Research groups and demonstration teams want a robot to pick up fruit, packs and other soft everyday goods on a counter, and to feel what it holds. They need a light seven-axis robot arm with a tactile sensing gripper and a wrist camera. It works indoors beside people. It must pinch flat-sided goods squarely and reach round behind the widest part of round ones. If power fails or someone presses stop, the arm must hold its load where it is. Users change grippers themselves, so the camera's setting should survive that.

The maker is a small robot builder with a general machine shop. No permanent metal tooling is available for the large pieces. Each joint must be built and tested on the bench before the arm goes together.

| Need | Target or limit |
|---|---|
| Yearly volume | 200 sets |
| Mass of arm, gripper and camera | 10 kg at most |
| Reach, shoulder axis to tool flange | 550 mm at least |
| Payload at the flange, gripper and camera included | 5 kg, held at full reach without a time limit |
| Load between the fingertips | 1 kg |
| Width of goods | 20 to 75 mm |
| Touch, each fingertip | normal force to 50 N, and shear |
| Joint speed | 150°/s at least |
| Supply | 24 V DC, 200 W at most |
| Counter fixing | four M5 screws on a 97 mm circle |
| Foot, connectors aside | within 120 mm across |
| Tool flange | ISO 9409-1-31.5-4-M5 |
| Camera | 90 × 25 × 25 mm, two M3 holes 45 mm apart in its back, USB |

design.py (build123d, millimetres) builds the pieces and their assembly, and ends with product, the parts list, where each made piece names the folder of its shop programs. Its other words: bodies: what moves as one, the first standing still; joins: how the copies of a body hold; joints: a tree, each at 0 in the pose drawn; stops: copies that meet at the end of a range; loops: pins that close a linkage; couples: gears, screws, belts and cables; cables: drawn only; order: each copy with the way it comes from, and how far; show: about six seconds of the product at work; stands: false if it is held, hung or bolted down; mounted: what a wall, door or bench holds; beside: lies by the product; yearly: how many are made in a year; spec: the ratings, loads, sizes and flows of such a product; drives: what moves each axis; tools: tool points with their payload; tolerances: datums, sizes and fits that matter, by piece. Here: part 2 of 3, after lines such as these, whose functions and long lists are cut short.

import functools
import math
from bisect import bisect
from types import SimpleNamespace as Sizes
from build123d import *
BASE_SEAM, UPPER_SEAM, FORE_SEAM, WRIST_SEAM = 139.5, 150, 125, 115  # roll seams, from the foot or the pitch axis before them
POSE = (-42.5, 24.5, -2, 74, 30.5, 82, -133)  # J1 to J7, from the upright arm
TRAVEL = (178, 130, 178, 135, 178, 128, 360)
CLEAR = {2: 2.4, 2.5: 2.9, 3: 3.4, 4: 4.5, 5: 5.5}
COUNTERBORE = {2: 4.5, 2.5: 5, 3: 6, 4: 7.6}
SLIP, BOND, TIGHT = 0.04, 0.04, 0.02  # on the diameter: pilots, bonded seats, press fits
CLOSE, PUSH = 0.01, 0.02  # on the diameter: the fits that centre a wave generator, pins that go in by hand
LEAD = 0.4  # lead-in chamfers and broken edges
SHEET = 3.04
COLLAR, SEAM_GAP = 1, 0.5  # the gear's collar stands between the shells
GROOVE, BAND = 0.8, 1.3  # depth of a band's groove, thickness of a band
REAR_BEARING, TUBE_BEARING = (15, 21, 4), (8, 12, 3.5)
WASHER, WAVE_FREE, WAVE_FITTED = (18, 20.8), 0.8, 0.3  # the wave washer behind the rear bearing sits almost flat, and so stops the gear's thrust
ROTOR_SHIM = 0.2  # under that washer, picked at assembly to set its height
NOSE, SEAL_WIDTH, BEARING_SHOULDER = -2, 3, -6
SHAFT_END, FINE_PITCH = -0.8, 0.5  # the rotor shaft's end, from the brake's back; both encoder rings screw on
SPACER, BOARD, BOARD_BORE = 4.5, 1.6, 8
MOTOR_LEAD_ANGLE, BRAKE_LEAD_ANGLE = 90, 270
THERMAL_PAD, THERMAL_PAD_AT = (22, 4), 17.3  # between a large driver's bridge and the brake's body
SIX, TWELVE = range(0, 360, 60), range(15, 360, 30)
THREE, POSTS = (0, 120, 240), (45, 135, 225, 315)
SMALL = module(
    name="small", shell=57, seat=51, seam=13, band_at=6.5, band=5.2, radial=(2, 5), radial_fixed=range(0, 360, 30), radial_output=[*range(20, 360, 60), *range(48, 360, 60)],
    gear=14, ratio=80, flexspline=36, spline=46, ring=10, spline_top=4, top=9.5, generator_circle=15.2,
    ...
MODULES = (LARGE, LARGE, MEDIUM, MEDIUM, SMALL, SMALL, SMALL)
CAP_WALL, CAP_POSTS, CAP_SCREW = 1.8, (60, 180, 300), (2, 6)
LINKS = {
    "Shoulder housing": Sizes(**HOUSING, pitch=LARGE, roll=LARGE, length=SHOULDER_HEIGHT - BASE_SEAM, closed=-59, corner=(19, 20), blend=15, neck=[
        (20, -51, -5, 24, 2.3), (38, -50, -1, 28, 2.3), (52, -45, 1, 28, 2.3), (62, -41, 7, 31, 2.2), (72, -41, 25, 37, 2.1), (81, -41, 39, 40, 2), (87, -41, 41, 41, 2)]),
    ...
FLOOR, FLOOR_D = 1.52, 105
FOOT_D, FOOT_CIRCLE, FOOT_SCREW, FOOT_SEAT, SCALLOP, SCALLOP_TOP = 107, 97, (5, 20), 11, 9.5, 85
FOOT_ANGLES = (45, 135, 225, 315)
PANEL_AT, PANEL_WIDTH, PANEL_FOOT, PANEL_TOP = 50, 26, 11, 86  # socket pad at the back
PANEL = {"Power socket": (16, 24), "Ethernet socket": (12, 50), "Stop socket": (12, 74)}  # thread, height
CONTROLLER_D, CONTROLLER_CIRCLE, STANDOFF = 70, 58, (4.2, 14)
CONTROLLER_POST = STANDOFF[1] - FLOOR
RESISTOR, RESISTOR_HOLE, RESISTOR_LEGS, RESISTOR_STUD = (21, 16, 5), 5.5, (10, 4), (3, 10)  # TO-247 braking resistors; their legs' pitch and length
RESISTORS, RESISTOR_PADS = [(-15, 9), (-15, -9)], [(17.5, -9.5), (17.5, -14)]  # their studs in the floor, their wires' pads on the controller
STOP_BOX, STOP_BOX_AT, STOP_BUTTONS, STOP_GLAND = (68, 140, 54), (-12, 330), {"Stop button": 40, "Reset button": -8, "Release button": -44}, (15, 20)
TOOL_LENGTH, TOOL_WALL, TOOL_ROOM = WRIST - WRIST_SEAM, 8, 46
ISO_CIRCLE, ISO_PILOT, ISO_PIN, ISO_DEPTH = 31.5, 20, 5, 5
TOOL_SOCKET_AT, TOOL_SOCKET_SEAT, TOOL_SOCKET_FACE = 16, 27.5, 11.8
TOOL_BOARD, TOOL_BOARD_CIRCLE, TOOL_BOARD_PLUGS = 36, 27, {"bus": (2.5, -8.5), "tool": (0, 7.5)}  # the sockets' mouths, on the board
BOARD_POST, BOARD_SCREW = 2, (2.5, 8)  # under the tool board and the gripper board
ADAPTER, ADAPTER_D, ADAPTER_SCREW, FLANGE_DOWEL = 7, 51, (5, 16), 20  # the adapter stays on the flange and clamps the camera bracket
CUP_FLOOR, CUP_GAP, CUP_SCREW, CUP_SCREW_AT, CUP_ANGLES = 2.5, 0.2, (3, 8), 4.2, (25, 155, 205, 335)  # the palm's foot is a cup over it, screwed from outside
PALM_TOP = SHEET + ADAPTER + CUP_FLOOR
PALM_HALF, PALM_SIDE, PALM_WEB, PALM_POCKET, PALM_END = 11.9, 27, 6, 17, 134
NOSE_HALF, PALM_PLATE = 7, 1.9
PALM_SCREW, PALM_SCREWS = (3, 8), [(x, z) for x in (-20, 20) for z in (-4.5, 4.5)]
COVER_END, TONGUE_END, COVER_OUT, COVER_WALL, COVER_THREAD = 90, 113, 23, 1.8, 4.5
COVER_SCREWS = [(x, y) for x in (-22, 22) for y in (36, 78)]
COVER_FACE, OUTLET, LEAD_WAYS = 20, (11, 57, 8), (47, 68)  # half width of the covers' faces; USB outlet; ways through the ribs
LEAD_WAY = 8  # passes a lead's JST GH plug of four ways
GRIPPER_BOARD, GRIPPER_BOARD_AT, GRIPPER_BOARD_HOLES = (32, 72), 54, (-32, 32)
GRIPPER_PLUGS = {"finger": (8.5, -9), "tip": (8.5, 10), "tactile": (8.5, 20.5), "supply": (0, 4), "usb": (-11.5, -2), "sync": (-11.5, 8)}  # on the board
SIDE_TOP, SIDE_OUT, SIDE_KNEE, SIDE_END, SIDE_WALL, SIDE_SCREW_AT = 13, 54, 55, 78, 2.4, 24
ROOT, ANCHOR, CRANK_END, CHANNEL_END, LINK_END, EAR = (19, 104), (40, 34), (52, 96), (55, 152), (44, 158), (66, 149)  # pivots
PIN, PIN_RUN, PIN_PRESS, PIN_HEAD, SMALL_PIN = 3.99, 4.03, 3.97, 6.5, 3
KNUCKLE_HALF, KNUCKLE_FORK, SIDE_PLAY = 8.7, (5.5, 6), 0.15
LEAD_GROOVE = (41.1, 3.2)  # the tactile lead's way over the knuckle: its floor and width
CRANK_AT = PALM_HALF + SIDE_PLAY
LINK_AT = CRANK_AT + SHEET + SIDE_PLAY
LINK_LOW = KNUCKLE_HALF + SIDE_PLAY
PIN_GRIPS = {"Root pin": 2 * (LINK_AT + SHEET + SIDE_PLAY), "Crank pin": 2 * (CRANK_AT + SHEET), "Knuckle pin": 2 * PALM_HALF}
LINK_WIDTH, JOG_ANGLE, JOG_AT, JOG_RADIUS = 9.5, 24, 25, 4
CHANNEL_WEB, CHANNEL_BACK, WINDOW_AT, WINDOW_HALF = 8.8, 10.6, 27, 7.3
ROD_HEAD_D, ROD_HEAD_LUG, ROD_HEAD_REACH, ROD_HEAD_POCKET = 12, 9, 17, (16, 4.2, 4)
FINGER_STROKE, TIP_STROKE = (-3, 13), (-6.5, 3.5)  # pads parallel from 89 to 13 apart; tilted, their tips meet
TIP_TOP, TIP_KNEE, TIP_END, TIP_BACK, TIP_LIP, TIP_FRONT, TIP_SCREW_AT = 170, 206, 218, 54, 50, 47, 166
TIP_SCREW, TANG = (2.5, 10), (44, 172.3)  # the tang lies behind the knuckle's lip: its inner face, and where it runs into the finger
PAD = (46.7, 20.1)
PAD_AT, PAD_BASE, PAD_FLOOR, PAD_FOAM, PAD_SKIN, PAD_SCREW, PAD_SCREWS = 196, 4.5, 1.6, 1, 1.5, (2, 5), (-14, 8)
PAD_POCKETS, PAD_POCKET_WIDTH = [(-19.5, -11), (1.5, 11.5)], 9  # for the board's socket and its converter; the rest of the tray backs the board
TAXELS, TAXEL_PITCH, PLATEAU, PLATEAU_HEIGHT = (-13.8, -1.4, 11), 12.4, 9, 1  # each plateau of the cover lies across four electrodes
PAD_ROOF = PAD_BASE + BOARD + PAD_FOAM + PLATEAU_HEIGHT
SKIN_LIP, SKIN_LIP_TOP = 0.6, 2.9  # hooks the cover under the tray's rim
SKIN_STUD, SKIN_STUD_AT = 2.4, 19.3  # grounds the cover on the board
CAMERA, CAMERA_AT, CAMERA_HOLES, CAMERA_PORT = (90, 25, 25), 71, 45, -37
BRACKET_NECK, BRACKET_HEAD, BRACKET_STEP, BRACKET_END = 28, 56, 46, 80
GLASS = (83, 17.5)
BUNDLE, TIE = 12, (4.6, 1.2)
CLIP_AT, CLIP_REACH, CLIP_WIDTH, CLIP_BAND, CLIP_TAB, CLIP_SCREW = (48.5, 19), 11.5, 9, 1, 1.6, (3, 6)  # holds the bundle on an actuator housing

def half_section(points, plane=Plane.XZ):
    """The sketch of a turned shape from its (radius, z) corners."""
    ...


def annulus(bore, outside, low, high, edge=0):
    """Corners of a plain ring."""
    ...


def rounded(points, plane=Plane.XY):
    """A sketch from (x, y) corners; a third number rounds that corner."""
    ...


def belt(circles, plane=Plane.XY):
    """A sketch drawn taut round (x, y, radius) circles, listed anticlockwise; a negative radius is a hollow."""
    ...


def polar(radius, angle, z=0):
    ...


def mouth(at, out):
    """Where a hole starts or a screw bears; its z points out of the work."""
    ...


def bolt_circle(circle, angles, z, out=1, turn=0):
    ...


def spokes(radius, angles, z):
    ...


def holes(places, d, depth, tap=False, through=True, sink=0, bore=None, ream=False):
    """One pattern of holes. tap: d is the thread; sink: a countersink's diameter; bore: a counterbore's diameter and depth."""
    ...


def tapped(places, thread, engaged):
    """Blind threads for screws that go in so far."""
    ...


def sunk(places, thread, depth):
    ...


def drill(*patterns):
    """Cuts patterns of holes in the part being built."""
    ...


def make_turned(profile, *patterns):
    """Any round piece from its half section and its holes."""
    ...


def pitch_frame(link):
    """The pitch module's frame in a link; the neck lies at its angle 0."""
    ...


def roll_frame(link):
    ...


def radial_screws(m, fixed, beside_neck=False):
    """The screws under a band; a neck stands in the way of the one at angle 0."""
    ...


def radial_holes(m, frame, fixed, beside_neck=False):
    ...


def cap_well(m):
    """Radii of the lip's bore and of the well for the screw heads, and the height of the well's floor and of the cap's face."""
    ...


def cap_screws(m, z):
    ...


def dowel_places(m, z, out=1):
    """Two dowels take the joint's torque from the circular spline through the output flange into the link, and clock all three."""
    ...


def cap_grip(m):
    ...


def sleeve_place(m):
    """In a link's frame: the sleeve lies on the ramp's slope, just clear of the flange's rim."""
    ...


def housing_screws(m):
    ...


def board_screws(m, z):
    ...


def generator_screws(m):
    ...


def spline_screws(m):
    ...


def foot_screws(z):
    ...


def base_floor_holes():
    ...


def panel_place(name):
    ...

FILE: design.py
def make_stop_box():
    (wide, long, high), (gland, height) = STOP_BOX, STOP_GLAND
    with BuildPart() as box:
        with BuildSketch():
            RectangleRounded(wide, long, 6)
        extrude(amount=high)
        fillet(box.edges().group_by(Axis.Z)[-1], 3)
        with BuildSketch(Plane.XZ.offset(long / 2)):
            with Locations((0, height)):
                Circle(gland / 2)
        extrude(amount=gland)
    return box.part


def make_stop_button():
    return make_turned([(0, 0), (15, 0), (15, 10, 1), (10, 10), (10, 18), (20, 18), (20, 27, 3), (0, 30)])


def make_push_button():
    return make_turned([(0, 0), (14.5, 0), (14.5, 10, 1), (11.5, 10), (11.5, 8.5), (0, 8.5)])


def tool_flange_profile():
    m, r, floor = SMALL, SMALL.shell / 2, TOOL_LENGTH - TOOL_WALL
    low, high = m.band_at - m.band / 2, m.band_at + m.band / 2
    return [(0, floor), (TOOL_ROOM / 2, floor), (TOOL_ROOM / 2, m.top), (m.seat / 2, m.top), (m.seat / 2, SEAM_GAP, LEAD), (r, SEAM_GAP, 0.3), (r, low), (r - GROOVE, low), (r - GROOVE, high),
            (r, high), (r, TOOL_LENGTH, 1), (ISO_PILOT / 2, TOOL_LENGTH, LEAD), (ISO_PILOT / 2, TOOL_LENGTH - ISO_DEPTH), (0, TOOL_LENGTH - ISO_DEPTH)]


def iso_screws(z, out=1):
    return bolt_circle(ISO_CIRCLE, FOOT_ANGLES, z, out)


def tool_socket_place():
    return mouth((0, -TOOL_SOCKET_SEAT, TOOL_SOCKET_AT), (0, -1, 0))


def tool_board_screws(lift=0):
    return bolt_circle(TOOL_BOARD_CIRCLE, (0, 180), TOOL_LENGTH - TOOL_WALL - lift, -1)


def tool_flange_holes():
    return [holes(iso_screws(TOOL_LENGTH), 5, TOOL_WALL, tap=True), holes(bolt_circle(ISO_CIRCLE, [90], TOOL_LENGTH), ISO_PIN - TIGHT, TOOL_WALL, ream=True),
            holes([at * Pos(0, 0, -TOOL_WALL) * FLIP for at in tool_board_screws()], BOARD_SCREW[0], TOOL_WALL, tap=True),
            holes([tool_socket_place()], 8, 6, tap=True), radial_holes(SMALL, Pos(), False)]


def make_tool_flange():
    with BuildPart() as flange:
        revolve(half_section(tool_flange_profile()), Axis.Z)
        with BuildSketch(Plane(tool_socket_place())):
            Circle(TOOL_SOCKET_FACE / 2)
        extrude(amount=2, mode=Mode.SUBTRACT)
        drill(*tool_flange_holes())
    return flange.part


def make_tool_board():
    return make_turned(annulus(0, TOOL_BOARD, 0, BOARD), holes(bolt_circle(TOOL_BOARD_CIRCLE, (0, 180), BOARD), 2.7, BOARD))


# ---------------------------------------------------------------- gripper: palm
def make_prism(outline, half, *patterns):
    """An outline, extruded to both sides of its plane, with its holes."""
    with BuildPart() as piece:
        extrude(outline, half, both=True)
        drill(*patterns)
    return piece.part


def pivots(points, half, d):
    return holes([Pos(x, y, half) for x, y in points], d, 2 * half, ream=True)


def less(point, origin):
    return (point[0] - origin[0], point[1] - origin[1], *point[2:])


def adapter_profile():
    pilot, r = (ISO_PILOT - SLIP) / 2, (ADAPTER_D - SLIP) / 2
    return [(0, 0.5 - SHEET - ISO_DEPTH), (pilot, 0.5 - SHEET - ISO_DEPTH, LEAD), (pilot, 0), (r, 0, 0.3), (r, ADAPTER, LEAD), (0, ADAPTER)]


def adapter_holes():
    return [sunk(iso_screws(ADAPTER), ADAPTER_SCREW[0], ADAPTER), holes(bolt_circle(ISO_CIRCLE, [90], ADAPTER), ISO_PIN + 0.03, ADAPTER, ream=True),
            tapped(spokes((ADAPTER_D - SLIP) / 2, CUP_ANGLES, CUP_SCREW_AT), CUP_SCREW[0], CUP_SCREW[1] + 0.2 - (SMALL.shell - ADAPTER_D) / 2)]


def make_adapter():
    return make_turned(adapter_profile(), *adapter_holes())


def palm_foot_profile():
    r, top = SMALL.shell / 2, ADAPTER + CUP_FLOOR
    return [(0, ADAPTER), (ADAPTER_D / 2, ADAPTER), (ADAPTER_D / 2, CUP_GAP, LEAD), (r, CUP_GAP, 0.3), (r, top, 0.6), (0, top)]


def palm_foot_holes():
    return [sunk([mouth((x, z, ADAPTER), (0, 0, -1)) for x, z in PALM_SCREWS], PALM_SCREW[0], CUP_FLOOR),
            holes(bolt_circle(ISO_CIRCLE, [90], ADAPTER, -1), ISO_PIN + 0.03, CUP_FLOOR, ream=True),
            sunk(spokes(SMALL.shell / 2 - 0.2, CUP_ANGLES, CUP_SCREW_AT), CUP_SCREW[0], (SMALL.shell - ADAPTER_D) / 2)]


def make_palm_foot():
    return make_turned(palm_foot_profile(), *palm_foot_holes())


def palm_outline():
    side = [(PALM_SIDE, PALM_TOP), (PALM_SIDE, 86, 10), (ROOT[0] + 6, ROOT[1] + 6.5, 6), (NOSE_HALF, ROOT[1] + 6.5, 4), (NOSE_HALF, PALM_END)]
    return rounded([*side, *[(-x, *rest) for x, *rest in side[::-1]]])


def palm_pocket():
    side = [(NOSE_HALF, 112, 4), (NOSE_HALF, PALM_END + 8), (14.4, PALM_END + 8), (14.4, 98, 6), (PALM_POCKET, 92, 6), (PALM_POCKET, 0)]
    return rounded([*side, *[(-x, *rest) for x, *rest in side[::-1]]])


def palm_plate_screws(y):
    return [mouth((0, y, z), (0, 1, 0)) for z in (-5, 5)]


def side_screws(x):
    return [mouth((x, SIDE_SCREW_AT, z), (math.copysign(1, x), 0, 0)) for z in (-6, 6)]


def palm_holes():
    faces = [mouth((x, y, side * PALM_HALF), (0, 0, side)) for side in (-1, 1) for x, y in COVER_SCREWS]
    return [pivots([ROOT, (-ROOT[0], ROOT[1])], PALM_HALF, PIN + PUSH), tapped(faces, 2, COVER_THREAD),
            holes([mouth((0, GRIPPER_BOARD_AT + y, -PALM_WEB), (0, 0, -1)) for y in GRIPPER_BOARD_HOLES], 2.5, 2 * PALM_WEB, tap=True),
            tapped([mouth((x, PALM_TOP, z), (0, -1, 0)) for x, z in PALM_SCREWS], PALM_SCREW[0], PALM_SCREW[1] - CUP_FLOOR), tapped(side_screws(PALM_SIDE) + side_screws(-PALM_SIDE), 2.5, 5.6),
            tapped(palm_plate_screws(PALM_END), 2, 6 - PALM_PLATE),
            holes([mouth((side * PALM_SIDE, y, 0), (side, 0, 0)) for side in (-1, 1) for y in LEAD_WAYS], LEAD_WAY, PALM_SIDE - 11)]


def make_palm_frame():
    with BuildPart() as frame:
        extrude(palm_outline(), PALM_HALF, both=True)
        for side in (-1, 1):
            extrude(Pos(0, 0, side * PALM_WEB) * palm_pocket(), PALM_HALF, dir=(0, 0, side), mode=Mode.SUBTRACT)
        with BuildSketch():  # window for the board's sockets
            with Locations((0, GRIPPER_BOARD_AT)):
                RectangleRounded(25, 54, 4)
        extrude(amount=PALM_WEB, both=True, mode=Mode.SUBTRACT)
        drill(*palm_holes())
    return frame.part


def palm_plate_outline():
    with BuildSketch() as outline:
        RectangleRounded(2 * NOSE_HALF, 2 * PALM_HALF, 1)
    return outline.sketch


def palm_plate_holes():
    return [sunk([Pos(0, y, PALM_PLATE) for y in (-5, 5)], 2, PALM_PLATE)]


def make_palm_plate():
    with BuildPart() as plate:
        extrude(palm_plate_outline(), PALM_PLATE)
        drill(*palm_plate_holes())
    return plate.part


def make_palm_cover(front):
    """A faceted shell over one side of the palm; its tongue runs on between the inner links."""
    def shell(wall, low):
        sections = []
        for y, inset in ((PALM_TOP + 0.3 - wall, 5), (PALM_TOP + 26, 0), (COVER_END + COVER_WALL - wall, 0)):
            side = [(PALM_SIDE - wall, low), (PALM_SIDE - wall, PALM_HALF + 1.5 - wall / 2), (COVER_FACE - inset - wall / 2, COVER_OUT - wall)]
            sections.append(Wire.make_polygon([(x, y, z) for x, z in [*side, *[(-x, z) for x, z in side[::-1]]]]))
        return Solid.make_loft(sections, ruled=True)
    with BuildPart() as cover:
        add(shell(0, PALM_HALF))
        add(shell(COVER_WALL, PALM_HALF - 1), mode=Mode.SUBTRACT)
        tongue = [(1 - COVER_FACE, COVER_END + 1), (COVER_FACE - 1, COVER_END + 1), (9, TONGUE_END, 9), (-9, TONGUE_END, 9)]
        extrude(rounded(tongue, Plane.XY.offset(COVER_OUT - COVER_WALL)), COVER_WALL)
        with BuildSketch(Plane.XY.offset(PALM_WEB + 0.3)):  # two props under the tongue
            with Locations((-6, TONGUE_END - 8), (6, TONGUE_END - 8)):
                Circle(2)
        extrude(amount=COVER_OUT - PALM_WEB - 1)
        with Locations((0, COVER_END, PALM_WEB + 0.3)):  # a skirt closes the palm's pocket
            Box(2 * PALM_POCKET - 1.6, COVER_WALL, PALM_HALF - PALM_WEB, align=(Align.CENTER, Align.MIN, Align.MIN))
        with BuildSketch(Plane.XY.offset(PALM_HALF)):
            with Locations(*COVER_SCREWS):
                Circle(3.4)
        extrude(amount=4.6)
        drill(holes([Pos(x, y, COVER_OUT) for x, y in COVER_SCREWS], CLEAR[2], COVER_OUT - PALM_HALF, bore=(4.2, COVER_OUT - PALM_HALF - 3.5)))
        if front:
            drill(holes([Pos(-OUTLET[0], OUTLET[1], COVER_OUT)], OUTLET[2], COVER_WALL + 0.1))
        else:  # a slot in the end wall grips the supply lead
            with BuildSketch(Plane.XZ.offset(1 - COVER_END)):
                with Locations((0, PALM_WEB + 3)):
                    SlotCenterToCenter(14, 5, rotation=90)
            extrude(amount=-COVER_WALL - 2, mode=Mode.SUBTRACT)
    return cover.part


def make_gripper_board():
    with BuildPart() as board:
        with BuildSketch():
            RectangleRounded(*GRIPPER_BOARD, 2)
        extrude(amount=BOARD)
        drill(holes([Pos(0, y, BOARD) for y in GRIPPER_BOARD_HOLES], 2.7, BOARD))
    return board.part


def actuator_housing_holes():
    return [pivots([ANCHOR], PALM_HALF, SMALL_PIN - 0.03), holes(side_screws(SIDE_OUT), CLEAR[2.5], SIDE_OUT - PALM_SIDE, bore=(COUNTERBORE[2.5], 2.6)),
            tapped([mouth((*CLIP_AT, -PALM_HALF), (0, 0, -1))], CLIP_SCREW[0], CLIP_SCREW[1] - CLIP_TAB)]


def make_actuator_housing():
    outline = [(PALM_SIDE, SIDE_TOP), (SIDE_OUT - 3, SIDE_TOP, 1), (SIDE_OUT, SIDE_TOP + 8, 3), (SIDE_OUT, SIDE_KNEE, 4), (34, SIDE_END, 3), (PALM_SIDE, SIDE_END)]
    with BuildPart() as housing:
        extrude(rounded(outline), PALM_HALF, both=True)
        for start, floor in ((ANCHOR[1] - 5.5, SIDE_OUT - SIDE_WALL), (SIDE_KNEE + 0.5, SIDE_OUT)):  # the actuator's pocket; the end of the outer wall
            with BuildSketch(Plane.YZ.offset(PALM_SIDE)):
                with Locations((start, 0)):
                    RectangleRounded(70, 2 * (PALM_HALF - SIDE_WALL), 3.3, align=(Align.MIN, Align.CENTER))
            extrude(amount=floor - PALM_SIDE, mode=Mode.SUBTRACT)
        drill(*actuator_housing_holes())
    return housing.part


# ---------------------------------------------------------------- gripper: fingers. Each link lies along x from its first pivot; -y is outward.
def bar_outline(length):
    return belt([(0, 0, LINK_WIDTH / 2), (length, 0, LINK_WIDTH / 2)])


def crank_holes():
    return [pivots([(0, 0)], SHEET / 2, PIN_RUN), pivots([(math.dist(ROOT, CRANK_END), 0)], SHEET / 2, PIN_PRESS)]


def make_crank():
    return make_prism(bar_outline(math.dist(ROOT, CRANK_END)), SHEET / 2, *crank_holes())


def jog():
    """Where the inner link's two bends begin and end along its middle plane, as (x, z) corners."""
    drop = LINK_AT - LINK_LOW
    return (JOG_AT, 0), (JOG_AT + drop / math.tan(math.radians(JOG_ANGLE)), -drop)


def inner_link_holes():
    return [pivots([(0, 0)], SHEET / 2, PIN_RUN), holes([Pos(math.dist(ROOT, LINK_END), 0, jog()[1][1] + SHEET / 2)], PIN_PRESS, SHEET, ream=True)]


def make_inner_link():
    length, ((x0, _), (x1, low)), shift = math.dist(ROOT, LINK_END), jog(), SHEET / 2 * math.tan(math.radians(JOG_ANGLE / 2))
    side = [(-LINK_WIDTH, -SHEET / 2), (x0 - shift, -SHEET / 2, JOG_RADIUS), (x1 - shift, low - SHEET / 2, JOG_RADIUS + SHEET), (length + LINK_WIDTH, low - SHEET / 2),
            (length + LINK_WIDTH, low + SHEET / 2), (x1 + shift, low + SHEET / 2, JOG_RADIUS), (x0 + shift, SHEET / 2, JOG_RADIUS + SHEET), (-LINK_WIDTH, SHEET / 2)]
    with BuildPart() as link:
        extrude(rounded(side, Plane.XZ), LINK_WIDTH, both=True)
        extrude(bar_outline(length), 15, both=True, mode=Mode.INTERSECT)
        drill(*inner_link_holes())
    return link.part


def channel_holes():
    return [pivots([(0, 0)], PALM_HALF, PIN_RUN), pivots([(math.dist(CRANK_END, CHANNEL_END), 0)], PALM_HALF, PIN_PRESS)]


def make_channel():
    length, inside, web = math.dist(CRANK_END, CHANNEL_END), KNUCKLE_HALF + SIDE_PLAY, (6.5, 42)
    with BuildPart() as channel:
        extrude(belt([(0, 0, 5.5), (4, 3 - CHANNEL_BACK, 3), (web[1] + 4, 3 - CHANNEL_BACK, 3), (length, 0, 5)]), PALM_HALF, both=True)
        with Locations((length / 2, -CHANNEL_WEB, 0)):
            Box(2 * length, 20, 2 * inside, align=(Align.CENTER, Align.MIN, Align.CENTER), mode=Mode.SUBTRACT)
        with BuildSketch(Plane.XZ):  # notch for the rod head, window over the actuator, and room for the knuckle's ears
            with Locations((web[0] - 10, 0), (web[1] + 10, 0)):
                RectangleRounded(20, 2 * inside, 2)
            with Locations((WINDOW_AT + 12, 0)):
                RectangleRounded(24, 2 * WINDOW_HALF, 2)
        extrude(amount=CHANNEL_BACK + 1, mode=Mode.SUBTRACT)
        drill(*channel_holes())
    return channel.part


def rod_head_holes():
    return [pivots([(0, 0)], KNUCKLE_HALF, PIN_RUN), tapped([mouth((-ROD_HEAD_REACH, 0, 0), (-1, 0, 0))], 3, 5)]


def make_rod_head():
    with BuildPart() as head:
        Cylinder(ROD_HEAD_D / 2, 2 * KNUCKLE_HALF)
        with BuildSketch():
            Circle(ROD_HEAD_D / 2)
            Rectangle(ROD_HEAD_REACH, ROD_HEAD_LUG, align=(Align.MAX, Align.CENTER))
            fillet([v for v in vertices() if -ROD_HEAD_D / 2 < v.X < 0], 3.3)
        extrude(amount=ROD_HEAD_LUG / 2, both=True)
        with BuildSketch(Plane.YZ.offset(-ROD_HEAD_POCKET[2])):  # fork for the fingertip actuator's eye
            RectangleRounded(*ROD_HEAD_POCKET[:2], 1.7)
        extrude(amount=ROD_HEAD_D, mode=Mode.SUBTRACT)
        drill(*rod_head_holes())
    return head.part


def tip_screws(origin):
    return [mouth((*less((TIP_BACK, TIP_SCREW_AT), origin), z), (1, 0, 0)) for z in (-4.6, 4.6)]


def knuckle_holes():
    return [pivots([(0, 0), less(LINK_END, CHANNEL_END)], KNUCKLE_HALF, PIN_RUN), pivots([less(EAR, CHANNEL_END)], KNUCKLE_HALF, SMALL_PIN - 0.03),
            sunk(tip_screws(CHANNEL_END), TIP_SCREW[0], TIP_BACK - TIP_LIP)]


def make_knuckle():
    outline = [(*EAR, 3.8), (TIP_BACK + 3.3, TIP_SCREW_AT - 2.5, -3.3), (TIP_BACK - 0.4, TIP_TOP - 0.4, 0.4), (TIP_LIP + 1.8, TIP_TOP - 1.8, 1.8),
               (TIP_LIP - 1.7, LINK_END[1] + 6.2, -1.7), (*LINK_END, 4.5), (*CHANNEL_END, 4.5)]
    with BuildPart() as knuckle:
        extrude(belt([less(circle, CHANNEL_END) for circle in outline]), KNUCKLE_HALF, both=True)
        with Locations((KNUCKLE_FORK[0], 0, 0)):  # fork for the actuator's rod
            Box(20, 40, KNUCKLE_FORK[1], align=(Align.MIN, Align.CENTER, Align.CENTER), mode=Mode.SUBTRACT)
        with Locations(less((LEAD_GROOVE[0], LINK_END[1], 0), CHANNEL_END)):
            Box(5, 20, LEAD_GROOVE[1], align=(Align.MAX, Align.CENTER, Align.CENTER), mode=Mode.SUBTRACT)
        drill(*knuckle_holes())
    return knuckle.part


def fingertip_holes():
    origin = (TIP_FRONT, TIP_TOP)
    return [holes([at * Pos(0, 0, TIP_LIP - TIP_BACK) for at in tip_screws(origin)], TIP_SCREW[0], TIP_LIP - TANG[0], tap=True),
            tapped([mouth((0, PAD_AT - TIP_TOP + y, 0), (-1, 0, 0)) for y in PAD_SCREWS], PAD_SCREW[0], PAD_SCREW[1] - PAD_FLOOR)]


def make_fingertip_back():
    (tang, root), top = TANG, LINK_END[1] + 5.2
    outline = [(tang, top, 1), (TIP_LIP, top, 1.6), (TIP_LIP, TIP_TOP + 0.1, 1.7), (TIP_BACK, TIP_TOP + 0.1, 0.5), (TIP_BACK, TIP_KNEE, 12), (TIP_FRONT + 2, TIP_END, 1), (TIP_FRONT, TIP_END),
               (TIP_FRONT, root, 1.7), (tang, root, 1)]
    return make_prism(rounded([less(p, (TIP_FRONT, TIP_TOP)) for p in outline]), KNUCKLE_HALF, *fingertip_holes())


def pad_outline(inset):
    with BuildSketch() as outline:
        RectangleRounded(PAD[0] - 2 * inset, PAD[1] - 2 * inset, max(3.5 - inset, 1))
    return outline.sketch


def make_tactile_board():
    with BuildPart() as board:
        extrude(pad_outline(PAD_SKIN), BOARD)
    return board.part


def foam_outline():
    with BuildSketch() as outline:
        with Locations((TAXELS[1], 0)):
            RectangleRounded(len(TAXELS) * TAXEL_PITCH, PAD[1] - 2 * PAD_SKIN - 1, 2)
    return outline.sketch


def make_sensing_foam():
    with BuildPart() as foam:
        extrude(foam_outline(), PAD_FOAM)
    return foam.part


def make_sensor_base():
    """The insulating tray under the electrode board."""
    with BuildPart() as base:
        extrude(pad_outline(PAD_SKIN + SKIN_LIP), SKIN_LIP_TOP)
        extrude(Pos(0, 0, SKIN_LIP_TOP) * pad_outline(PAD_SKIN), PAD_BASE - SKIN_LIP_TOP)
        with BuildSketch(Plane.XY.offset(PAD_FLOOR)):
            for start, end in PAD_POCKETS:
                with Locations((start, 0)):
                    RectangleRounded(end - start, PAD_POCKET_WIDTH, 0.5, align=(Align.MIN, Align.CENTER))
        extrude(amount=PAD_BASE, mode=Mode.SUBTRACT)
        with Locations((-PAD[0] / 2, 0, PAD_FLOOR + 0.6)):
            Box(10, 2.4, PAD_BASE, align=(Align.CENTER, Align.CENTER, Align.MIN), mode=Mode.SUBTRACT)
        drill(sunk([Pos(x, 0, PAD_FLOOR) for x in PAD_SCREWS], PAD_SCREW[0], PAD_FLOOR))
    return base.part


def lead_notch():
    return rounded([(-1.8, 0), (1.8, 0), (1.2, PAD_BASE), (-1.2, PAD_BASE)], Plane.YZ.offset(-PAD[0] / 2))


def make_fingertip_cover():
    """A cup over foam, board and tray. It is the electrodes' counter plate: a stud presses on the board's ground pad.
    Pressure brings a plateau nearer to its four electrodes; shear slides it from one pair onto the other."""
    top = PAD_ROOF
    with BuildPart() as cover:
        extrude(Pos(0, 0, 1.8) * pad_outline(0), top + PAD_SKIN - 1.8)
        fillet(cover.edges().group_by(Axis.Z)[-1], 1.4)
        extrude(pad_outline(PAD_SKIN + SKIN_LIP), SKIN_LIP_TOP, mode=Mode.SUBTRACT)
        extrude(Pos(0, 0, SKIN_LIP_TOP) * pad_outline(PAD_SKIN), top - SKIN_LIP_TOP, mode=Mode.SUBTRACT)
        with BuildSketch(Plane.XY.offset(top)):
            with Locations((SKIN_STUD_AT, 0)):
                Circle(SKIN_STUD / 2)
        extrude(amount=-PLATEAU_HEIGHT - PAD_FOAM - 0.2, taper=3)
        with BuildSketch(Plane.XY.offset(top)):
            with Locations(*[(x, 0) for x in TAXELS]):
                RectangleRounded(PLATEAU, PLATEAU, 0.5)
        extrude(amount=-PLATEAU_HEIGHT, taper=3)
        extrude(lead_notch(), 4, both=True, mode=Mode.SUBTRACT)
    return cover.part


def pin_profile(grip):
    return [(0, -grip / 2), (PIN / 2, -grip / 2, 0.3), (PIN / 2, grip / 2), (PIN_HEAD / 2, grip / 2), (PIN_HEAD / 2, grip / 2 + 1.6, 0.7), (0, grip / 2 + 1.6)]


def pin_holes(grip):
    return [tapped([mouth((0, 0, -grip / 2), (0, 0, -1))], 2.5, 4.5)]


def make_pin(grip):
    return make_turned(pin_profile(grip), *pin_holes(grip))


# ---------------------------------------------------------------- bought: actuators, camera, plugs
def make_actuator_case(eye, eye_half, pin, body, nose, piston, stroke):
    """A micro linear servo along x from its rear eye. body: x from, x to, y from, y to, half width; nose: diameter, end."""
    x0, x1, y0, y1, half = body
    with BuildPart() as case:
        extrude(belt([(0, 0, eye), (x0 + 1, 0, 1.6)]), eye_half, both=True)
        extrude(rounded([(y0, -half, 1.5), (y1, -half, 1.5), (y1, half, 1.5), (y0, half, 1.5)], Plane.YZ.offset(x0)), x1 - x0)
        revolve(half_section([(x1, 0), (nose[1], 0), (nose[1], nose[0] / 2, 0.4), (x1, nose[0] / 2)], Plane.XY), Axis.X)
        rear, front = piston + stroke[0], piston + 1.5 + stroke[1]
        revolve(half_section([(rear, 0), (nose[1], 0), (nose[1], 2.03), (front, 2.03), (front, 2.5), (rear, 2.5)], Plane.XY), Axis.X, mode=Mode.SUBTRACT)
        drill(pivots([(0, 0)], eye_half, pin))
    return case.part


def make_actuator_rod(piston, end, eye):
    with BuildPart() as rod:
        tip = [(end - 2, 0), (end - 2, 2)] if eye else [(end + 5, 0), (end + 5, 1.5, 0.3), (end, 1.5), (end, 2)]
        revolve(half_section([(piston, 0), *tip, (piston + 1.5, 2), (piston + 1.5, 2.45), (piston, 2.45)], Plane.XY), Axis.X)
        if eye:
            with Locations((end, 0, 0)):
                Cylinder(3.3, 5.7)
            drill(pivots([(end, 0)], 2.85, SMALL_PIN + 0.04))
    return rod.part


def bracket_outline():
    with BuildSketch() as outline:
        Circle(SMALL.shell / 2)
        side = [(BRACKET_NECK / 2, 0), (BRACKET_NECK / 2, BRACKET_STEP, 4), (BRACKET_HEAD / 2, BRACKET_STEP, 5), (BRACKET_HEAD / 2, BRACKET_END, 4)]
        add(rounded([*side, *[(-x, *rest) for x, *rest in side[::-1]]]))
        with Locations((0, 57)):
            RectangleRounded(9, 36, 1.5, mode=Mode.SUBTRACT)
        with Locations((-CAMERA_HOLES / 2, CAMERA_AT - 9), (CAMERA_HOLES / 2, CAMERA_AT - 9)):
            SlotCenterToCenter(20, CLEAR[3], rotation=90, mode=Mode.SUBTRACT)
        Circle(ISO_PILOT / 2 + 0.1, mode=Mode.SUBTRACT)
        with Locations(*[polar(ISO_CIRCLE / 2, a)[:2] for a in FOOT_ANGLES]):
            Circle(CLEAR[5] / 2, mode=Mode.SUBTRACT)
        with Locations((0, ISO_CIRCLE / 2)):
            Circle(ISO_PIN / 2 + 0.1, mode=Mode.SUBTRACT)
    return outline.sketch


def make_camera_bracket():
    with BuildPart() as bracket:
        extrude(bracket_outline(), SHEET)
    return bracket.part


def camera_holes():
    return holes([mouth((side * CAMERA_HOLES / 2, 0, 0), (0, 0, -1)) for side in (-1, 1)], 3, 4.2, tap=True)


def make_camera():
    long, high, deep = CAMERA
    with BuildPart() as camera:
        with BuildSketch():
            SlotOverall(long, high)
        extrude(amount=deep)
        fillet(camera.edges().group_by(Axis.Z)[-1], 1.8)
        fillet(camera.edges().group_by(Axis.Z)[0], 2.5)
        with BuildSketch(Plane.XY.offset(deep)):
            SlotOverall(*GLASS)
        extrude(amount=-1.5, mode=Mode.SUBTRACT)
        drill(camera_holes(), holes([mouth((CAMERA_PORT, 0, 0), (0, 0, -1))], 6, 6))
    return camera.part


def make_camera_glass():
    with BuildPart() as glass:
        with BuildSketch():
            SlotOverall(*GLASS)
        extrude(amount=1.5)
        for x, d in ((-32, 9), (-12, 14), (18, 9), (33, 7)):  # imager, projector, imager, colour camera
            drill(holes([Pos(x, 0, 1.5)], d * 0.45, 0.9, bore=(d, 0.4)))
    return glass.part


def make_usb_plug():
    with BuildPart() as plug:
        extrude(rounded([(-5, -10, 2), (5, -10, 2), (5, 10, 2), (-5, 10, 2)]), 10)
        revolve(half_section([(0, -5.5), (3, -5.5), (3, 0), (3, 10), (4.5, 10), (4.2, 17), (2.8, 25), (0, 25)]), Axis.Z)
    return plug.part


def make_angled_plug():
    """An M8 plug along z from its socket's shoulder; its lead leaves along x."""
    with BuildPart() as plug:
        revolve(half_section([(0, 3), (2.95, 3), (2.95, 9), (3.4, 9), (3.4, 10), (2.8, 10), (2.8, 15), (4.5, 15), (4.5, 35, 1), (0, 35)]), Axis.Z)
        revolve(half_section([(0, 0), (20, 0), (20, 3), (13, 4.2), (0, 4.2)], Plane.XY.offset(30)), Axis((0, 0, 30), (1, 0, 0)))
    return plug.part


def make_coupling_nut():
    """It screws onto the socket, and draws the plug's collar down."""
    return make_turned([(4, 4), (5.2, 4, 0.4), (5.2, 14.5, 0.4), (2.85, 14.5), (2.85, 10), (4, 10)])


def make_cable_clip():
    """A P-clip round the bundle, which runs along y; its screw stands at the origin."""
    loop = (-CLIP_REACH, BUNDLE / 2 + CLIP_BAND)
    with BuildPart() as clip:
        with BuildSketch(Plane.XZ):
            with Locations(loop):
                Circle(BUNDLE / 2 + CLIP_BAND)
            with Locations((-CLIP_REACH, 0)):
                Rectangle(CLIP_REACH + 4, CLIP_TAB, align=(Align.MIN, Align.MIN))
            with Locations(loop):
                Circle(BUNDLE / 2, mode=Mode.SUBTRACT)
        extrude(amount=CLIP_WIDTH / 2, both=True)
        drill(holes([Pos(0, 0, CLIP_TAB)], CLEAR[CLIP_SCREW[0]], CLIP_TAB))
    return clip.part


def make_grommet():
    r = OUTLET[2] / 2
    return make_turned([(r - 1, -COVER_WALL - 1), (r + 1.5, -COVER_WALL - 1), (r + 1.5, -COVER_WALL), (r, -COVER_WALL), (r, 0), (r + 1.5, 0), (r + 1.5, 1.2, 0.5), (r - 1, 1.2)])


# ---------------------------------------------------------------- where the copies go
PIECES, PLACES, BODIES, JOINS, JOINTS, COUPLES, LOOPS, DRIVES, STOPS, CABLES, ORDER, MOUNTED = {}, {}, {"base": []}, [], [], [], [], [], [], [], [], []
UP, DOWN, FLIP = (0, 0, 1), (0, 0, -1), Rot(180, 0, 0)
BRIGHT_SCREWS = [("ISO7380", (2.5, 5)), ("ISO4762", (2.5, 30)), ("ISO10642", TIP_SCREW), ("ISO10642", (2, 6)), ("ISO4762", FOOT_SCREW)]
LINK_BODIES = ["base", "shoulder", "upper arm", "elbow", "forearm", "wrist", "wrist tube", "hand"]


def put(piece, body, place):
    """Adds a copy to a body, and gives its name."""
    PLACES.setdefault(piece, []).append(place)
    BODIES.setdefault(body, []).append(f"{piece}-{len(PLACES[piece])}")
    return BODIES[body][-1]


def copies(piece, shape):
    return [place * shape for place in PLACES[piece]]


def point(frame, at):
    return [round(v, 4) for v in (frame * Pos(*at)).position]


def heading(frame, way):
    return [round(v, 6) for v in ((frame * Pos(*way)).position - frame.position).normalized()]


def step(names, frame, way, travel):
    return {"put": [names] if isinstance(names, str) else list(names), "from": heading(frame, way), "travel": travel}


def screw(standard, size, body, frame, places):
    """Puts screws in, and gives their steps: one for each direction."""
    name = f"{dict(ISO4762='Cap', ISO10642='Countersunk', ISO7380='Button')[standard]} screw M{size[0]}x{size[1]}, thread lock"
    PIECES[name] = {"bought": f"{standard} M{size[0]}x{size[1]}", **({"finish": "stainless steel"} if (standard, size) in BRIGHT_SCREWS else {})}
    ways = {}
    for at in places:
        ways.setdefault(tuple(round(v, 4) + 0 for v in heading(at, UP)), []).append(put(name, body, frame * at))
    return [step(names, frame, way, size[1] + 2) for way, names in ways.items()]


def lead(d, finish, *runs):
    """A cable through runs of (body, frame, points); it follows the chords between its neighbours."""
    spots = [(body, Vector(point(frame, at))) for body, frame, points in runs for at in points]
    ways = [sum(((b[1] - a[1]).normalized() for a, b in zip(spots[max(k - 1, 0):k + 1], spots[max(k - 1, 0) + 1:k + 2])), Vector()).normalized() for k in range(len(spots))]
    CABLES.append({"d": d, "finish": finish, "through": [[body, list(at), [round(v, 3) for v in way]] for (body, at), way in zip(spots, ways)]})


def hinge(name, on, moves, frame, **more):
    JOINTS.append({"name": name, "type": "hinge", "on": on, "moves": moves, "at": point(frame, (0, 0, 0)), "axis": heading(frame, UP), **more})


# Frames of the links, and of each module's fixed side.
FOOT = Pos(0, 0, FOOT_SCREW[1] - FOOT_SEAT)  # z = 0 at the tips of the foot screws, inside the counter
COUNTER = FOOT * Pos(0, 0, -FLOOR)
FRAMES, FIXED, OUTPUT = [FOOT], [], []

for link, angle in zip(LINKS.values(), POSE):
    before = list(LINKS.values())[len(FIXED) - 1]
    FIXED.append(FRAMES[-1] * ((roll_frame(before) if link.way > 0 else pitch_frame(before)) if FIXED else Pos(0, 0, BASE_SEAM)))
    OUTPUT.append(FIXED[-1] * Rot(0, 0, angle + (0 if link.way > 0 else 180)))
    FRAMES.append(OUTPUT[-1] * (roll_frame(link) if link.way > 0 else pitch_frame(link)).inverse())
FIXED.append(FRAMES[-1] * roll_frame(LINKS["Wrist tube"]))
OUTPUT.append(FIXED[-1] * Rot(0, 0, POSE[-1]))
HAND = OUTPUT[-1] * Pos(0, 0, TOOL_LENGTH)
PALM = HAND * Plane(origin=(0, 0, 0), x_dir=(1, 0, 0), z_dir=(0, -1, 0)).location
TOOL_BOARD_PLACE = HAND * Pos(0, 0, -TOOL_WALL - BOARD_POST) * FLIP


def place_base():
    floor, column = put("Base floor", "base", COUNTER), put("Base column", "base", FOOT)
    posts = [put("Controller standoff", "base", COUNTER * at) for at in bolt_circle(CONTROLLER_CIRCLE, POSTS, 0)]
    studs, *stack = ([put(piece, "base", FOOT * Pos(x, y, z)) for x, y in RESISTORS] for piece, z in (
        ("Resistor stud", -FLOOR), ("Braking resistor", 0), ("Resistor washer", RESISTOR[2]), ("Resistor nut", RESISTOR[2] + 0.5)))
    board = put("Controller", "base", FOOT * Pos(0, 0, CONTROLLER_POST))
    over = screw("ISO7380", (3, 6), "base", FOOT, bolt_circle(CONTROLLER_CIRCLE, POSTS, CONTROLLER_POST + BOARD))
    JOINS.extend([post, floor, "press"] for post in posts + studs)
    ORDER.append({"group": "controller", "steps": [{"put": [floor]}, step(posts + studs, FOOT, DOWN, 16), *(step(names, FOOT, UP, 12) for names in stack), step(board, FOOT, UP, 10), *over]})
    sockets = [step(put(name, "base", FOOT * panel_place(name)), FOOT, (0, 1, 0), 35) for name in PANEL]
    closing = screw("ISO10642", (2, 6), "base", COUNTER, base_floor_holes()[0].places)
    ORDER.append({"group": "base", "steps": [{"put": [column]}, *sockets, step("@controller", FOOT, DOWN, 30), *closing]})
    anchors = screw("ISO4762", FOOT_SCREW, "base", FOOT, foot_screws(FOOT_SEAT))  # into the counter
    ORDER.extend([{"put": ["@base"]}, *anchors])
    MOUNTED.extend([column, *anchors[0]["put"]])


def place_stop_box():
    """It is set up outside the arm's reach, on 3 m of lead; the lead is drawn short"""
    at = COUNTER * Pos(*STOP_BOX_AT)
    box = [put("Stop box", "base", at), *(put(name, "base", at * Pos(0, y, STOP_BOX[2])) for name, y in STOP_BUTTONS.items())]
    ORDER.extend([step(box, COUNTER, UP, 30), step(put("Stop plug", "base", FOOT * panel_place("Stop socket")), FOOT, (0, 1, 0), 12)])
    (x, y), (gland, low), high = STOP_BOX_AT, STOP_GLAND, PANEL["Stop socket"][1]
    end = y - STOP_BOX[1] / 2 - gland
    lead(6, "black rubber", ("base", FOOT, [(0, PANEL_AT + 45, high), (0, PANEL_AT + 60, high - 1), (x / 3, 150, high - 20)]), ("base", COUNTER, [(x, end - 50, low + 7), (x, end - 15, low), (x, end, low)]))


def place_module(k):
    """Joint k + 1: motor, gear, brake, encoders and driver, built aside."""
    m, fixed, output, name = MODULES[k], FIXED[k], OUTPUT[k], f"J{k + 1}"
    still, moving, rotor = LINK_BODIES[k], LINK_BODIES[k + 1], f"J{k + 1} rotor"
    own = lambda piece, body, place=Pos(): put(f"{piece}, {m.name}", body, (output if body == moving else fixed) * place)
    up = lambda names, travel=60: step(names, fixed, UP, travel)
    down = lambda names, travel=25: step(names, fixed, DOWN, travel)

    def bearing(title, outer, inner, z):
        return [put(f"{title} outer ring", outer, fixed * Pos(0, 0, z)), put(f"{title} inner ring", inner, fixed * Pos(0, 0, z))]
    housing, stator, shaft, magnets, plate = own("Motor housing", still), own("Motor stator", still), own("Rotor shaft", rotor), own("Motor rotor", rotor), own("Front plate", still)
    shim = put("Rotor shim", still, fixed * Pos(0, 0, m.floor - REAR_BEARING[2] - WAVE_FITTED - ROTOR_SHIM))
    washer = put("Wave washer", still, fixed * Pos(0, 0, m.floor - REAR_BEARING[2] - WAVE_FITTED))
    rear = bearing("Bearing 6702", still, rotor, m.floor - REAR_BEARING[2])
    front = bearing(f"Bearing {m.bearing_name}", still, rotor, BEARING_SHOULDER - m.bearing[2])
    small = bearing("Bearing MR128", rotor, moving, m.brake_back + SHAFT_END)
    seal = put(f"Lip seal {m.bearing[0]}", still, fixed * Pos(0, 0, NOSE - SEAL_WIDTH))
    gear = [own("Crossed roller outer ring", still), own("Flexspline", still), own("Circular spline", moving), own("Wave generator", rotor)]
    flange, tube, brake = own("Output flange", moving), own("Cable tube", moving), [own("Brake coil", still), own("Brake disc", rotor)]
    dowels = [own("Joint dowel", moving, at) for at in dowel_places(m, m.top + m.lip - m.dowel[1])]
    rings = [put("Rotor encoder ring", rotor, fixed * Pos(0, 0, m.brake_back)), put("Output encoder ring", moving, fixed * Pos(0, 0, m.brake_back))]
    spacers = [put("Driver spacer", still, fixed * at) for at in board_screws(m, m.brake_back)]
    pads = [put("Thermal pad", still, fixed * Pos(*polar(THERMAL_PAD_AT, MOTOR_LEAD_ANGLE, m.board_front)))] if m.driver == "large" else []
    driver = put(f"Joint driver, {m.driver}", still, fixed * Pos(0, 0, m.board_front) * FLIP)
    JOINS.extend([[stator, housing, "glue"], [magnets, shaft, "glue"], [tube, flange, "glue"], *([pad, brake[0], "glue"] for pad in pads),
                  [seal, plate, "press"], [front[0], plate, "press"], [small[0], shaft, "press"], *([dowel, flange, "press"] for dowel in dowels)])
    ORDER.extend([
        {"group": f"{name} rotor", "steps": [{"put": [shaft]}, down(magnets, 45)]},
        {"group": f"{name} front plate", "steps": [{"put": [plate]}, up(seal, 8), down(front, 16)]},
        {"group": f"{name} output", "steps": [{"put": [flange]}, up(dowels, 18), down(tube, 12)]},
        {"group": f"{name} module", "steps": [
            {"put": [housing]}, up(shim, 35), up(washer, 35), up(rear, 35), up(stator, 30), up(f"@{name} rotor"), up(f"@{name} front plate", 25), up(gear, 22),
            *screw("ISO4762", m.housing_screw, still, fixed, housing_screws(m)), *screw("ISO10642", (2, 8), rotor, fixed, generator_screws(m)),
            up(f"@{name} output", 70), *screw("ISO4762", m.spline_screw, moving, output, spline_screws(m)),
            down(brake), down(small, 10), down(rings[0], 10), down(rings[1], 10), down(spacers + pads, 10), down(driver, 10),
            *screw("ISO4762", (2, m.board_screw), still, fixed, board_screws(m, m.board_back))]},
        up(f"@{name} module", 75), *screw("ISO10642", m.radial, still, fixed, radial_screws(m, True, k % 2))])
    hinge(name, still, moving, fixed, range=[-TRAVEL[k] - POSE[k], TRAVEL[k] - POSE[k]])
    hinge(rotor, still, rotor, fixed)
    COUPLES.append({"follows": rotor, "drive": name, "ratio": m.ratio + 1, "between": [gear[3], gear[2]], "unit": True})
    DRIVES.append({"joint": name, "by": [stator, magnets], "rated": m.rated, "peak": m.peak, "speed": m.speed, "brake": True})
    motor_lead = (m.board.lead_at, m.floor + 0.5), (m.board.lead_at, m.brake_back + 2), (m.board.pads_at - 0.3, m.board_front)
    lead(m.board.lead, "red rubber", (still, fixed, [polar(r, MOTOR_LEAD_ANGLE, z) for r, z in motor_lead]))
    lead(1.6, "blue rubber", (still, fixed, [polar(m.board.pads_at, BRAKE_LEAD_ANGLE, z) for z in (m.brake_back, m.board_front)]))


def place_link(k):
    """What joint k + 1 carries, with its screws, bands, cap and tie."""
    m, body, output = MODULES[k], LINK_BODIES[k + 1], OUTPUT[k]
    name = [*LINKS, "Tool flange"][k]
    shell = put(name, body, FRAMES[k + 1] if name in LINKS else output)
    if name not in LINKS:
        ORDER.append({"group": "tool flange", "steps": [{"put": [shell]}, *place_tool_board()]})
    ORDER.append(step(shell if name in LINKS else "@tool flange", output, UP, 25))
    bands = [] if k == 1 else [put(f"Band, {m.name}", LINK_BODIES[k], FIXED[k] * Pos(0, 0, -m.band_at))]
    if k % 2:
        _, _, floor, face = cap_well(m)
        ORDER.append({"put": [put("Cable sleeve", body, FRAMES[k + 1] * sleeve_place(m))], "in_place": "threaded"})
        ORDER.extend(screw("ISO4762", m.link_screw, body, output, bolt_circle(m.link_circle, SIX, floor, 1, 30)))
        ORDER.append(step(put(f"Joint cap, {m.name}", body, output * Pos(0, 0, face)), output, UP, 15))
        ORDER.extend(screw("ISO4762", CAP_SCREW, body, output, cap_screws(m, floor + cap_grip(m))))
        tie = put(f"Cable tie, {name.lower()}", body, FRAMES[k + 1] * Pos(0, 0, LINKS[name].tie_at))
        JOINS.append([tie, shell, "tie"])
        ORDER.append({"put": [tie], "in_place": "tied"})
    else:
        ORDER.extend(screw("ISO10642", m.radial, body, output, radial_screws(m, False)))
        bands.append(put(f"Band, {m.name}", body, output * Pos(0, 0, m.band_at)))
    ORDER.extend({"put": [band], "in_place": "opened"} for band in bands)  # a band is stretched over its shell


def along(frame, start, end):
    """The frame of a link that lies from one pivot to another."""
    return frame * Pos(*start) * Rot(0, 0, math.degrees(math.atan2(end[1] - start[1], end[0] - start[0])))


def place_finger(side, turn):
    """One five-bar finger; gives the steps that build it onto the palm."""
    frame = PALM * Rot(0, turn, 0)
    crank, inner, channel, tip, case, rod, tip_case, tip_rod = (f"{side} {part}" for part in (
        "crank", "inner link", "channel", "fingertip", "finger actuator", "finger rod", "tip actuator", "tip rod"))
    at = lambda pivot: frame * Pos(*pivot)
    back, front = (lambda names, travel: step(names, PALM, UP, travel)), (lambda names, travel: step(names, PALM, DOWN, travel))
    push, tilt, swing = along(frame, ANCHOR, CRANK_END), along(frame, CRANK_END, EAR), along(frame, ROOT, LINK_END)

    def pin(piece, body, pivot, holders):
        place, grip = PALM * Pos(*point(Rot(0, turn, 0), pivot)), PIN_GRIPS[piece]
        name = put(piece, body, place)
        JOINS.extend([name, holder, "press"] for holder in holders)
        return [back(name, grip + 2), front(put("Pin washer", body, place * Pos(0, 0, -grip / 2 - 0.5)), 5),
                *screw("ISO7380", (2.5, 5), body, place, [mouth((0, 0, -grip / 2 - 0.5), DOWN)])]
    pad = frame * Plane(origin=(TIP_FRONT, PAD_AT, 0), x_dir=(0, 1, 0), z_dir=(-1, 0, 0)).location
    knuckle, finger, tray = put("Finger knuckle", tip, at(CHANNEL_END)), put("Fingertip back", tip, at((TIP_FRONT, TIP_TOP))), put("Sensor base", tip, pad)
    board, foam = put("Tactile board", tip, pad * Pos(0, 0, PAD_BASE)), put("Sensing foam", tip, pad * Pos(0, 0, PAD_BASE + BOARD))
    cover, ear = put("Fingertip cover", tip, pad), put("Ear dowel", tip, at(EAR) * Pos(0, 0, -8))
    outer, head = put("Finger channel", channel, along(frame, CRANK_END, CHANNEL_END)), put("Rod head", rod, push * Pos(math.dist(ANCHOR, CRANK_END), 0, 0))
    servo = [put("Finger actuator case", case, push), put("Finger actuator rod", rod, push)]
    tip_servo = [put("Tip actuator case", tip_case, tilt), put("Tip actuator rod", tip_rod, tilt)]
    cranks = [put("Crank", crank, along(frame, ROOT, CRANK_END) * Pos(0, 0, z * (CRANK_AT + SHEET / 2))) for z in (1, -1)]
    links = [put("Inner link", inner, swing * flip * Pos(0, 0, LINK_AT + SHEET / 2)) for flip in (Pos(), FLIP)]
    housing, anchor = put("Actuator housing", "hand", frame), put("Anchor dowel", "hand", at(ANCHOR) * Pos(0, 0, -11))
    JOINS.extend([[board, tray, "glue"], [foam, board, "glue"], [cover, tray, "snap"], [ear, knuckle, "press"], [anchor, housing, "press"]])
    beside = lambda pair: [step(name, frame, (0, 0, z), 10) for name, z in zip(pair, (1, -1))]
    ORDER.extend([
        {"group": f"{side} fingertip", "steps": [
            {"put": [finger]}, step(tray, pad, UP, 10), *screw("ISO10642", PAD_SCREW, tip, pad, [Pos(x, 0, PAD_FLOOR) for x in PAD_SCREWS]),
            step(board, pad, UP, 10), step(foam, pad, UP, 10), step(cover, pad, UP, 10), step(knuckle, frame, (0, -1, 0), 15),
            *screw("ISO10642", TIP_SCREW, tip, frame, tip_screws((0, 0))), step(tip_servo, tilt, (-1, 0, 0), 15), back(ear, 20)]},
        {"group": f"{side} finger", "steps": [
            {"put": [housing]}, step(servo, frame, (-1, 0, 0), 35), back(anchor, 25), step(head, push, (1, 0, 0), 8), step(f"@{side} fingertip", tilt, (1, 0, 0), 15),
            step(outer, frame, (1, 0, 0), 25), *pin("Knuckle pin", channel, CHANNEL_END, [outer]), *beside(cranks), *pin("Crank pin", crank, CRANK_END, cranks),
            *beside(links), *pin("Knuckle pin", inner, LINK_END, links)]}])
    for name, on, moves, pivot in ((crank, "hand", crank, ROOT), (inner, "hand", inner, ROOT), (channel, crank, channel, CRANK_END), (f"{side} knuckle", channel, tip, CHANNEL_END),
                                   (f"{side} anchor", "hand", case, ANCHOR), (f"{side} tip anchor", crank, tip_case, CRANK_END)):
        hinge(name, on, moves, at(pivot))
    # Each range is an actuator's whole stroke; with both fingers closed and curled the pads meet first, and the tactile signal ends the move.
    for name, on, moves, line, stroke, pair in ((f"{side} finger", case, rod, push, FINGER_STROKE, servo), (f"{side} tip", tip_case, tip_rod, tilt, TIP_STROKE, tip_servo)):
        JOINTS.append({"name": name, "type": "slide", "on": on, "moves": moves, "at": point(line, (30, 0, 0)), "axis": heading(line, (1, 0, 0)), "range": list(stroke)})
        STOPS.extend({"joint": name, "at": end, "between": pair} for end in stroke)
        DRIVES.append({"joint": name, "by": pair, "rated": 100, "peak": 150, "speed": 18})
    LOOPS.extend({"between": pair, "at": point(frame, pivot), "axis": heading(frame, UP)} for pair, pivot in (([rod, crank], CRANK_END), ([inner, tip], LINK_END), ([tip_rod, tip], EAR)))
    inward = lambda plug, y, z: [(PALM_SIDE, y, z), (13, y, z), (GRIPPER_PLUGS[plug][0], GRIPPER_BOARD_AT + GRIPPER_PLUGS[plug][1], 3.5 if turn else -3.5)]
    lead(2, "black rubber", (case, push, [(14, 6, 0)]), ("hand", frame, inward("finger", LEAD_WAYS[0], 0)))
    lead(1.8, "black rubber", (tip_case, tilt, [(12, 9, -1), (9, 15, -1)]), ("hand", frame, [(35, 97, -1), (34, 77, -1), *inward("tip", LEAD_WAYS[1], -1)]))
    # The tactile lead stays behind the pad's face: along the tang, through the knuckle's groove, and on between the inner links.
    x, y = LEAD_GROOVE[0] - 0.8, LINK_END[1]
    lead(1.4, "black rubber", (tip, pad, [(-18, 0, 3.6), (-22.5, 0, 3.7)]), (tip, frame, [(42.7, 167, 0), (x + 0.5, y + 4.5, 0), (x, y, 0), (x + 0.5, y - 4.5, 0)]),
         (channel, frame, [(45, 143, 0), (45, 128, 0.5), (39, 110, 1.5)]), ("hand", frame, [(32, 95, 1.5), (32, 76, 1), *inward("tactile", LEAD_WAYS[1] + 0.6, 1)]))
    # A root pin is pushed in by hand, and is captive between its head and its washer.
    return [step(f"@{side} finger", frame, (1, 0, 0), 30), *screw("ISO4762", (2.5, 30), "hand", frame, side_screws(SIDE_OUT - 2.6)), *pin("Root pin", "hand", ROOT, [])]


def place_tool_board():
    """The flange is wired on the bench, open side up."""
    socket = put("Tool socket", "hand", OUTPUT[-1] * tool_socket_place())
    dowel = put("Flange dowel", "hand", HAND * Pos(0, ISO_CIRCLE / 2, -TOOL_WALL))
    spacers = [put("Board spacer", "hand", OUTPUT[-1] * at) for at in tool_board_screws()]
    JOINS.append([dowel, "Tool flange-1", "press"])
    return [step(dowel, HAND, UP, 10), step(socket, HAND, (0, -1, 0), 12), step(spacers, HAND, DOWN, 25), step(put("Tool board", "hand", TOOL_BOARD_PLACE), HAND, DOWN, 25),
            *screw("ISO7380", BOARD_SCREW, "hand", OUTPUT[-1], tool_board_screws(BOARD_POST + BOARD))]


def place_gripper():
    """The gripper is finished and closed on the bench; four screws round its foot hold it on the arm."""
    plug = [put(piece, "hand", OUTPUT[-1] * Plane(origin=tool_socket_place().position, x_dir=UP, z_dir=(0, -1, 0)).location) for piece in ("Tool plug", "Coupling nut")]
    seat = HAND * Pos(0, 0, SHEET)
    bracket, adapter, foot, palm = put("Camera bracket", "hand", HAND), put("Gripper adapter", "hand", seat), put("Palm foot", "hand", seat), put("Palm frame", "hand", PALM)
    nose = put("Palm plate", "hand", HAND * Pos(0, 0, PALM_END))
    lens = HAND * Pos(0, CAMERA_AT, SHEET)
    camera = [put("Camera", "hand", lens), put("Camera glass", "hand", lens * Pos(0, 0, CAMERA[2] - 1.5))]
    usb = put("Camera plug", "hand", lens * Pos(CAMERA_PORT, 0, 0) * FLIP)
    posts = [mouth((0, GRIPPER_BOARD_AT + y, -PALM_WEB), DOWN) for y in GRIPPER_BOARD_HOLES]
    spacers = [put("Board spacer", "hand", PALM * at) for at in posts]
    board = put("Gripper board", "hand", PALM * Pos(0, GRIPPER_BOARD_AT, -PALM_WEB - BOARD_POST) * Rot(0, 180, 0))
    faces = {"Front cover": PALM * Rot(0, 180, 0), "Back cover": PALM}
    grommet = put("Grommet", "hand", faces["Front cover"] * Pos(-OUTLET[0], OUTLET[1], COVER_OUT))
    clip = PALM * Pos(*CLIP_AT, -PALM_HALF) * FLIP
    JOINS.append([usb, camera[0], "press"])  # the USB plug latches in its socket
    palm_screws, _, cup_screws = palm_foot_holes()
    gripper = [{"put": [palm]}, step(foot, HAND, DOWN, 10), *screw("ISO10642", PALM_SCREW, "hand", seat, palm_screws.places),
               step(nose, HAND, UP, 10), *screw("ISO10642", (2, 6), "hand", PALM, palm_plate_screws(PALM_END + PALM_PLATE)), *place_finger("right", 0), *place_finger("left", 180),
               step(spacers, PALM, DOWN, 10), step(board, PALM, DOWN, 10), *screw("ISO7380", BOARD_SCREW, "hand", PALM, [at * Pos(0, 0, BOARD_POST + BOARD) for at in posts])]
    for name, face in faces.items():
        gripper += [step(put(name, "hand", face), face, UP, 25), *screw("ISO4762", (2, 8), "hand", face, [Pos(x, y, PALM_HALF + 3.5) for x, y in COVER_SCREWS])]
    ORDER.extend([
        {"group": "gripper", "steps": [*gripper, step(grommet, PALM, DOWN, 6), step(put("Cable clip", "hand", clip), clip, UP, 10), *screw("ISO7380", CLIP_SCREW, "hand", clip, [Pos(0, 0, CLIP_TAB)])]},
        {"group": "camera", "steps": [{"put": [bracket]}, step(camera, HAND, UP, 10), *screw("ISO7380", (3, 6), "hand", lens * Pos(0, 0, -SHEET), camera_holes().places)]},
        step("@camera", HAND, UP, 15), step(adapter, HAND, UP, 15), *screw("ISO10642", ADAPTER_SCREW, "hand", seat, iso_screws(ADAPTER)),
        step("@gripper", HAND, UP, 12), *screw("ISO10642", CUP_SCREW, "hand", seat, cup_screws.places), step(plug, HAND, (0, -1, 0), 12), step(usb, HAND, DOWN, 10)])
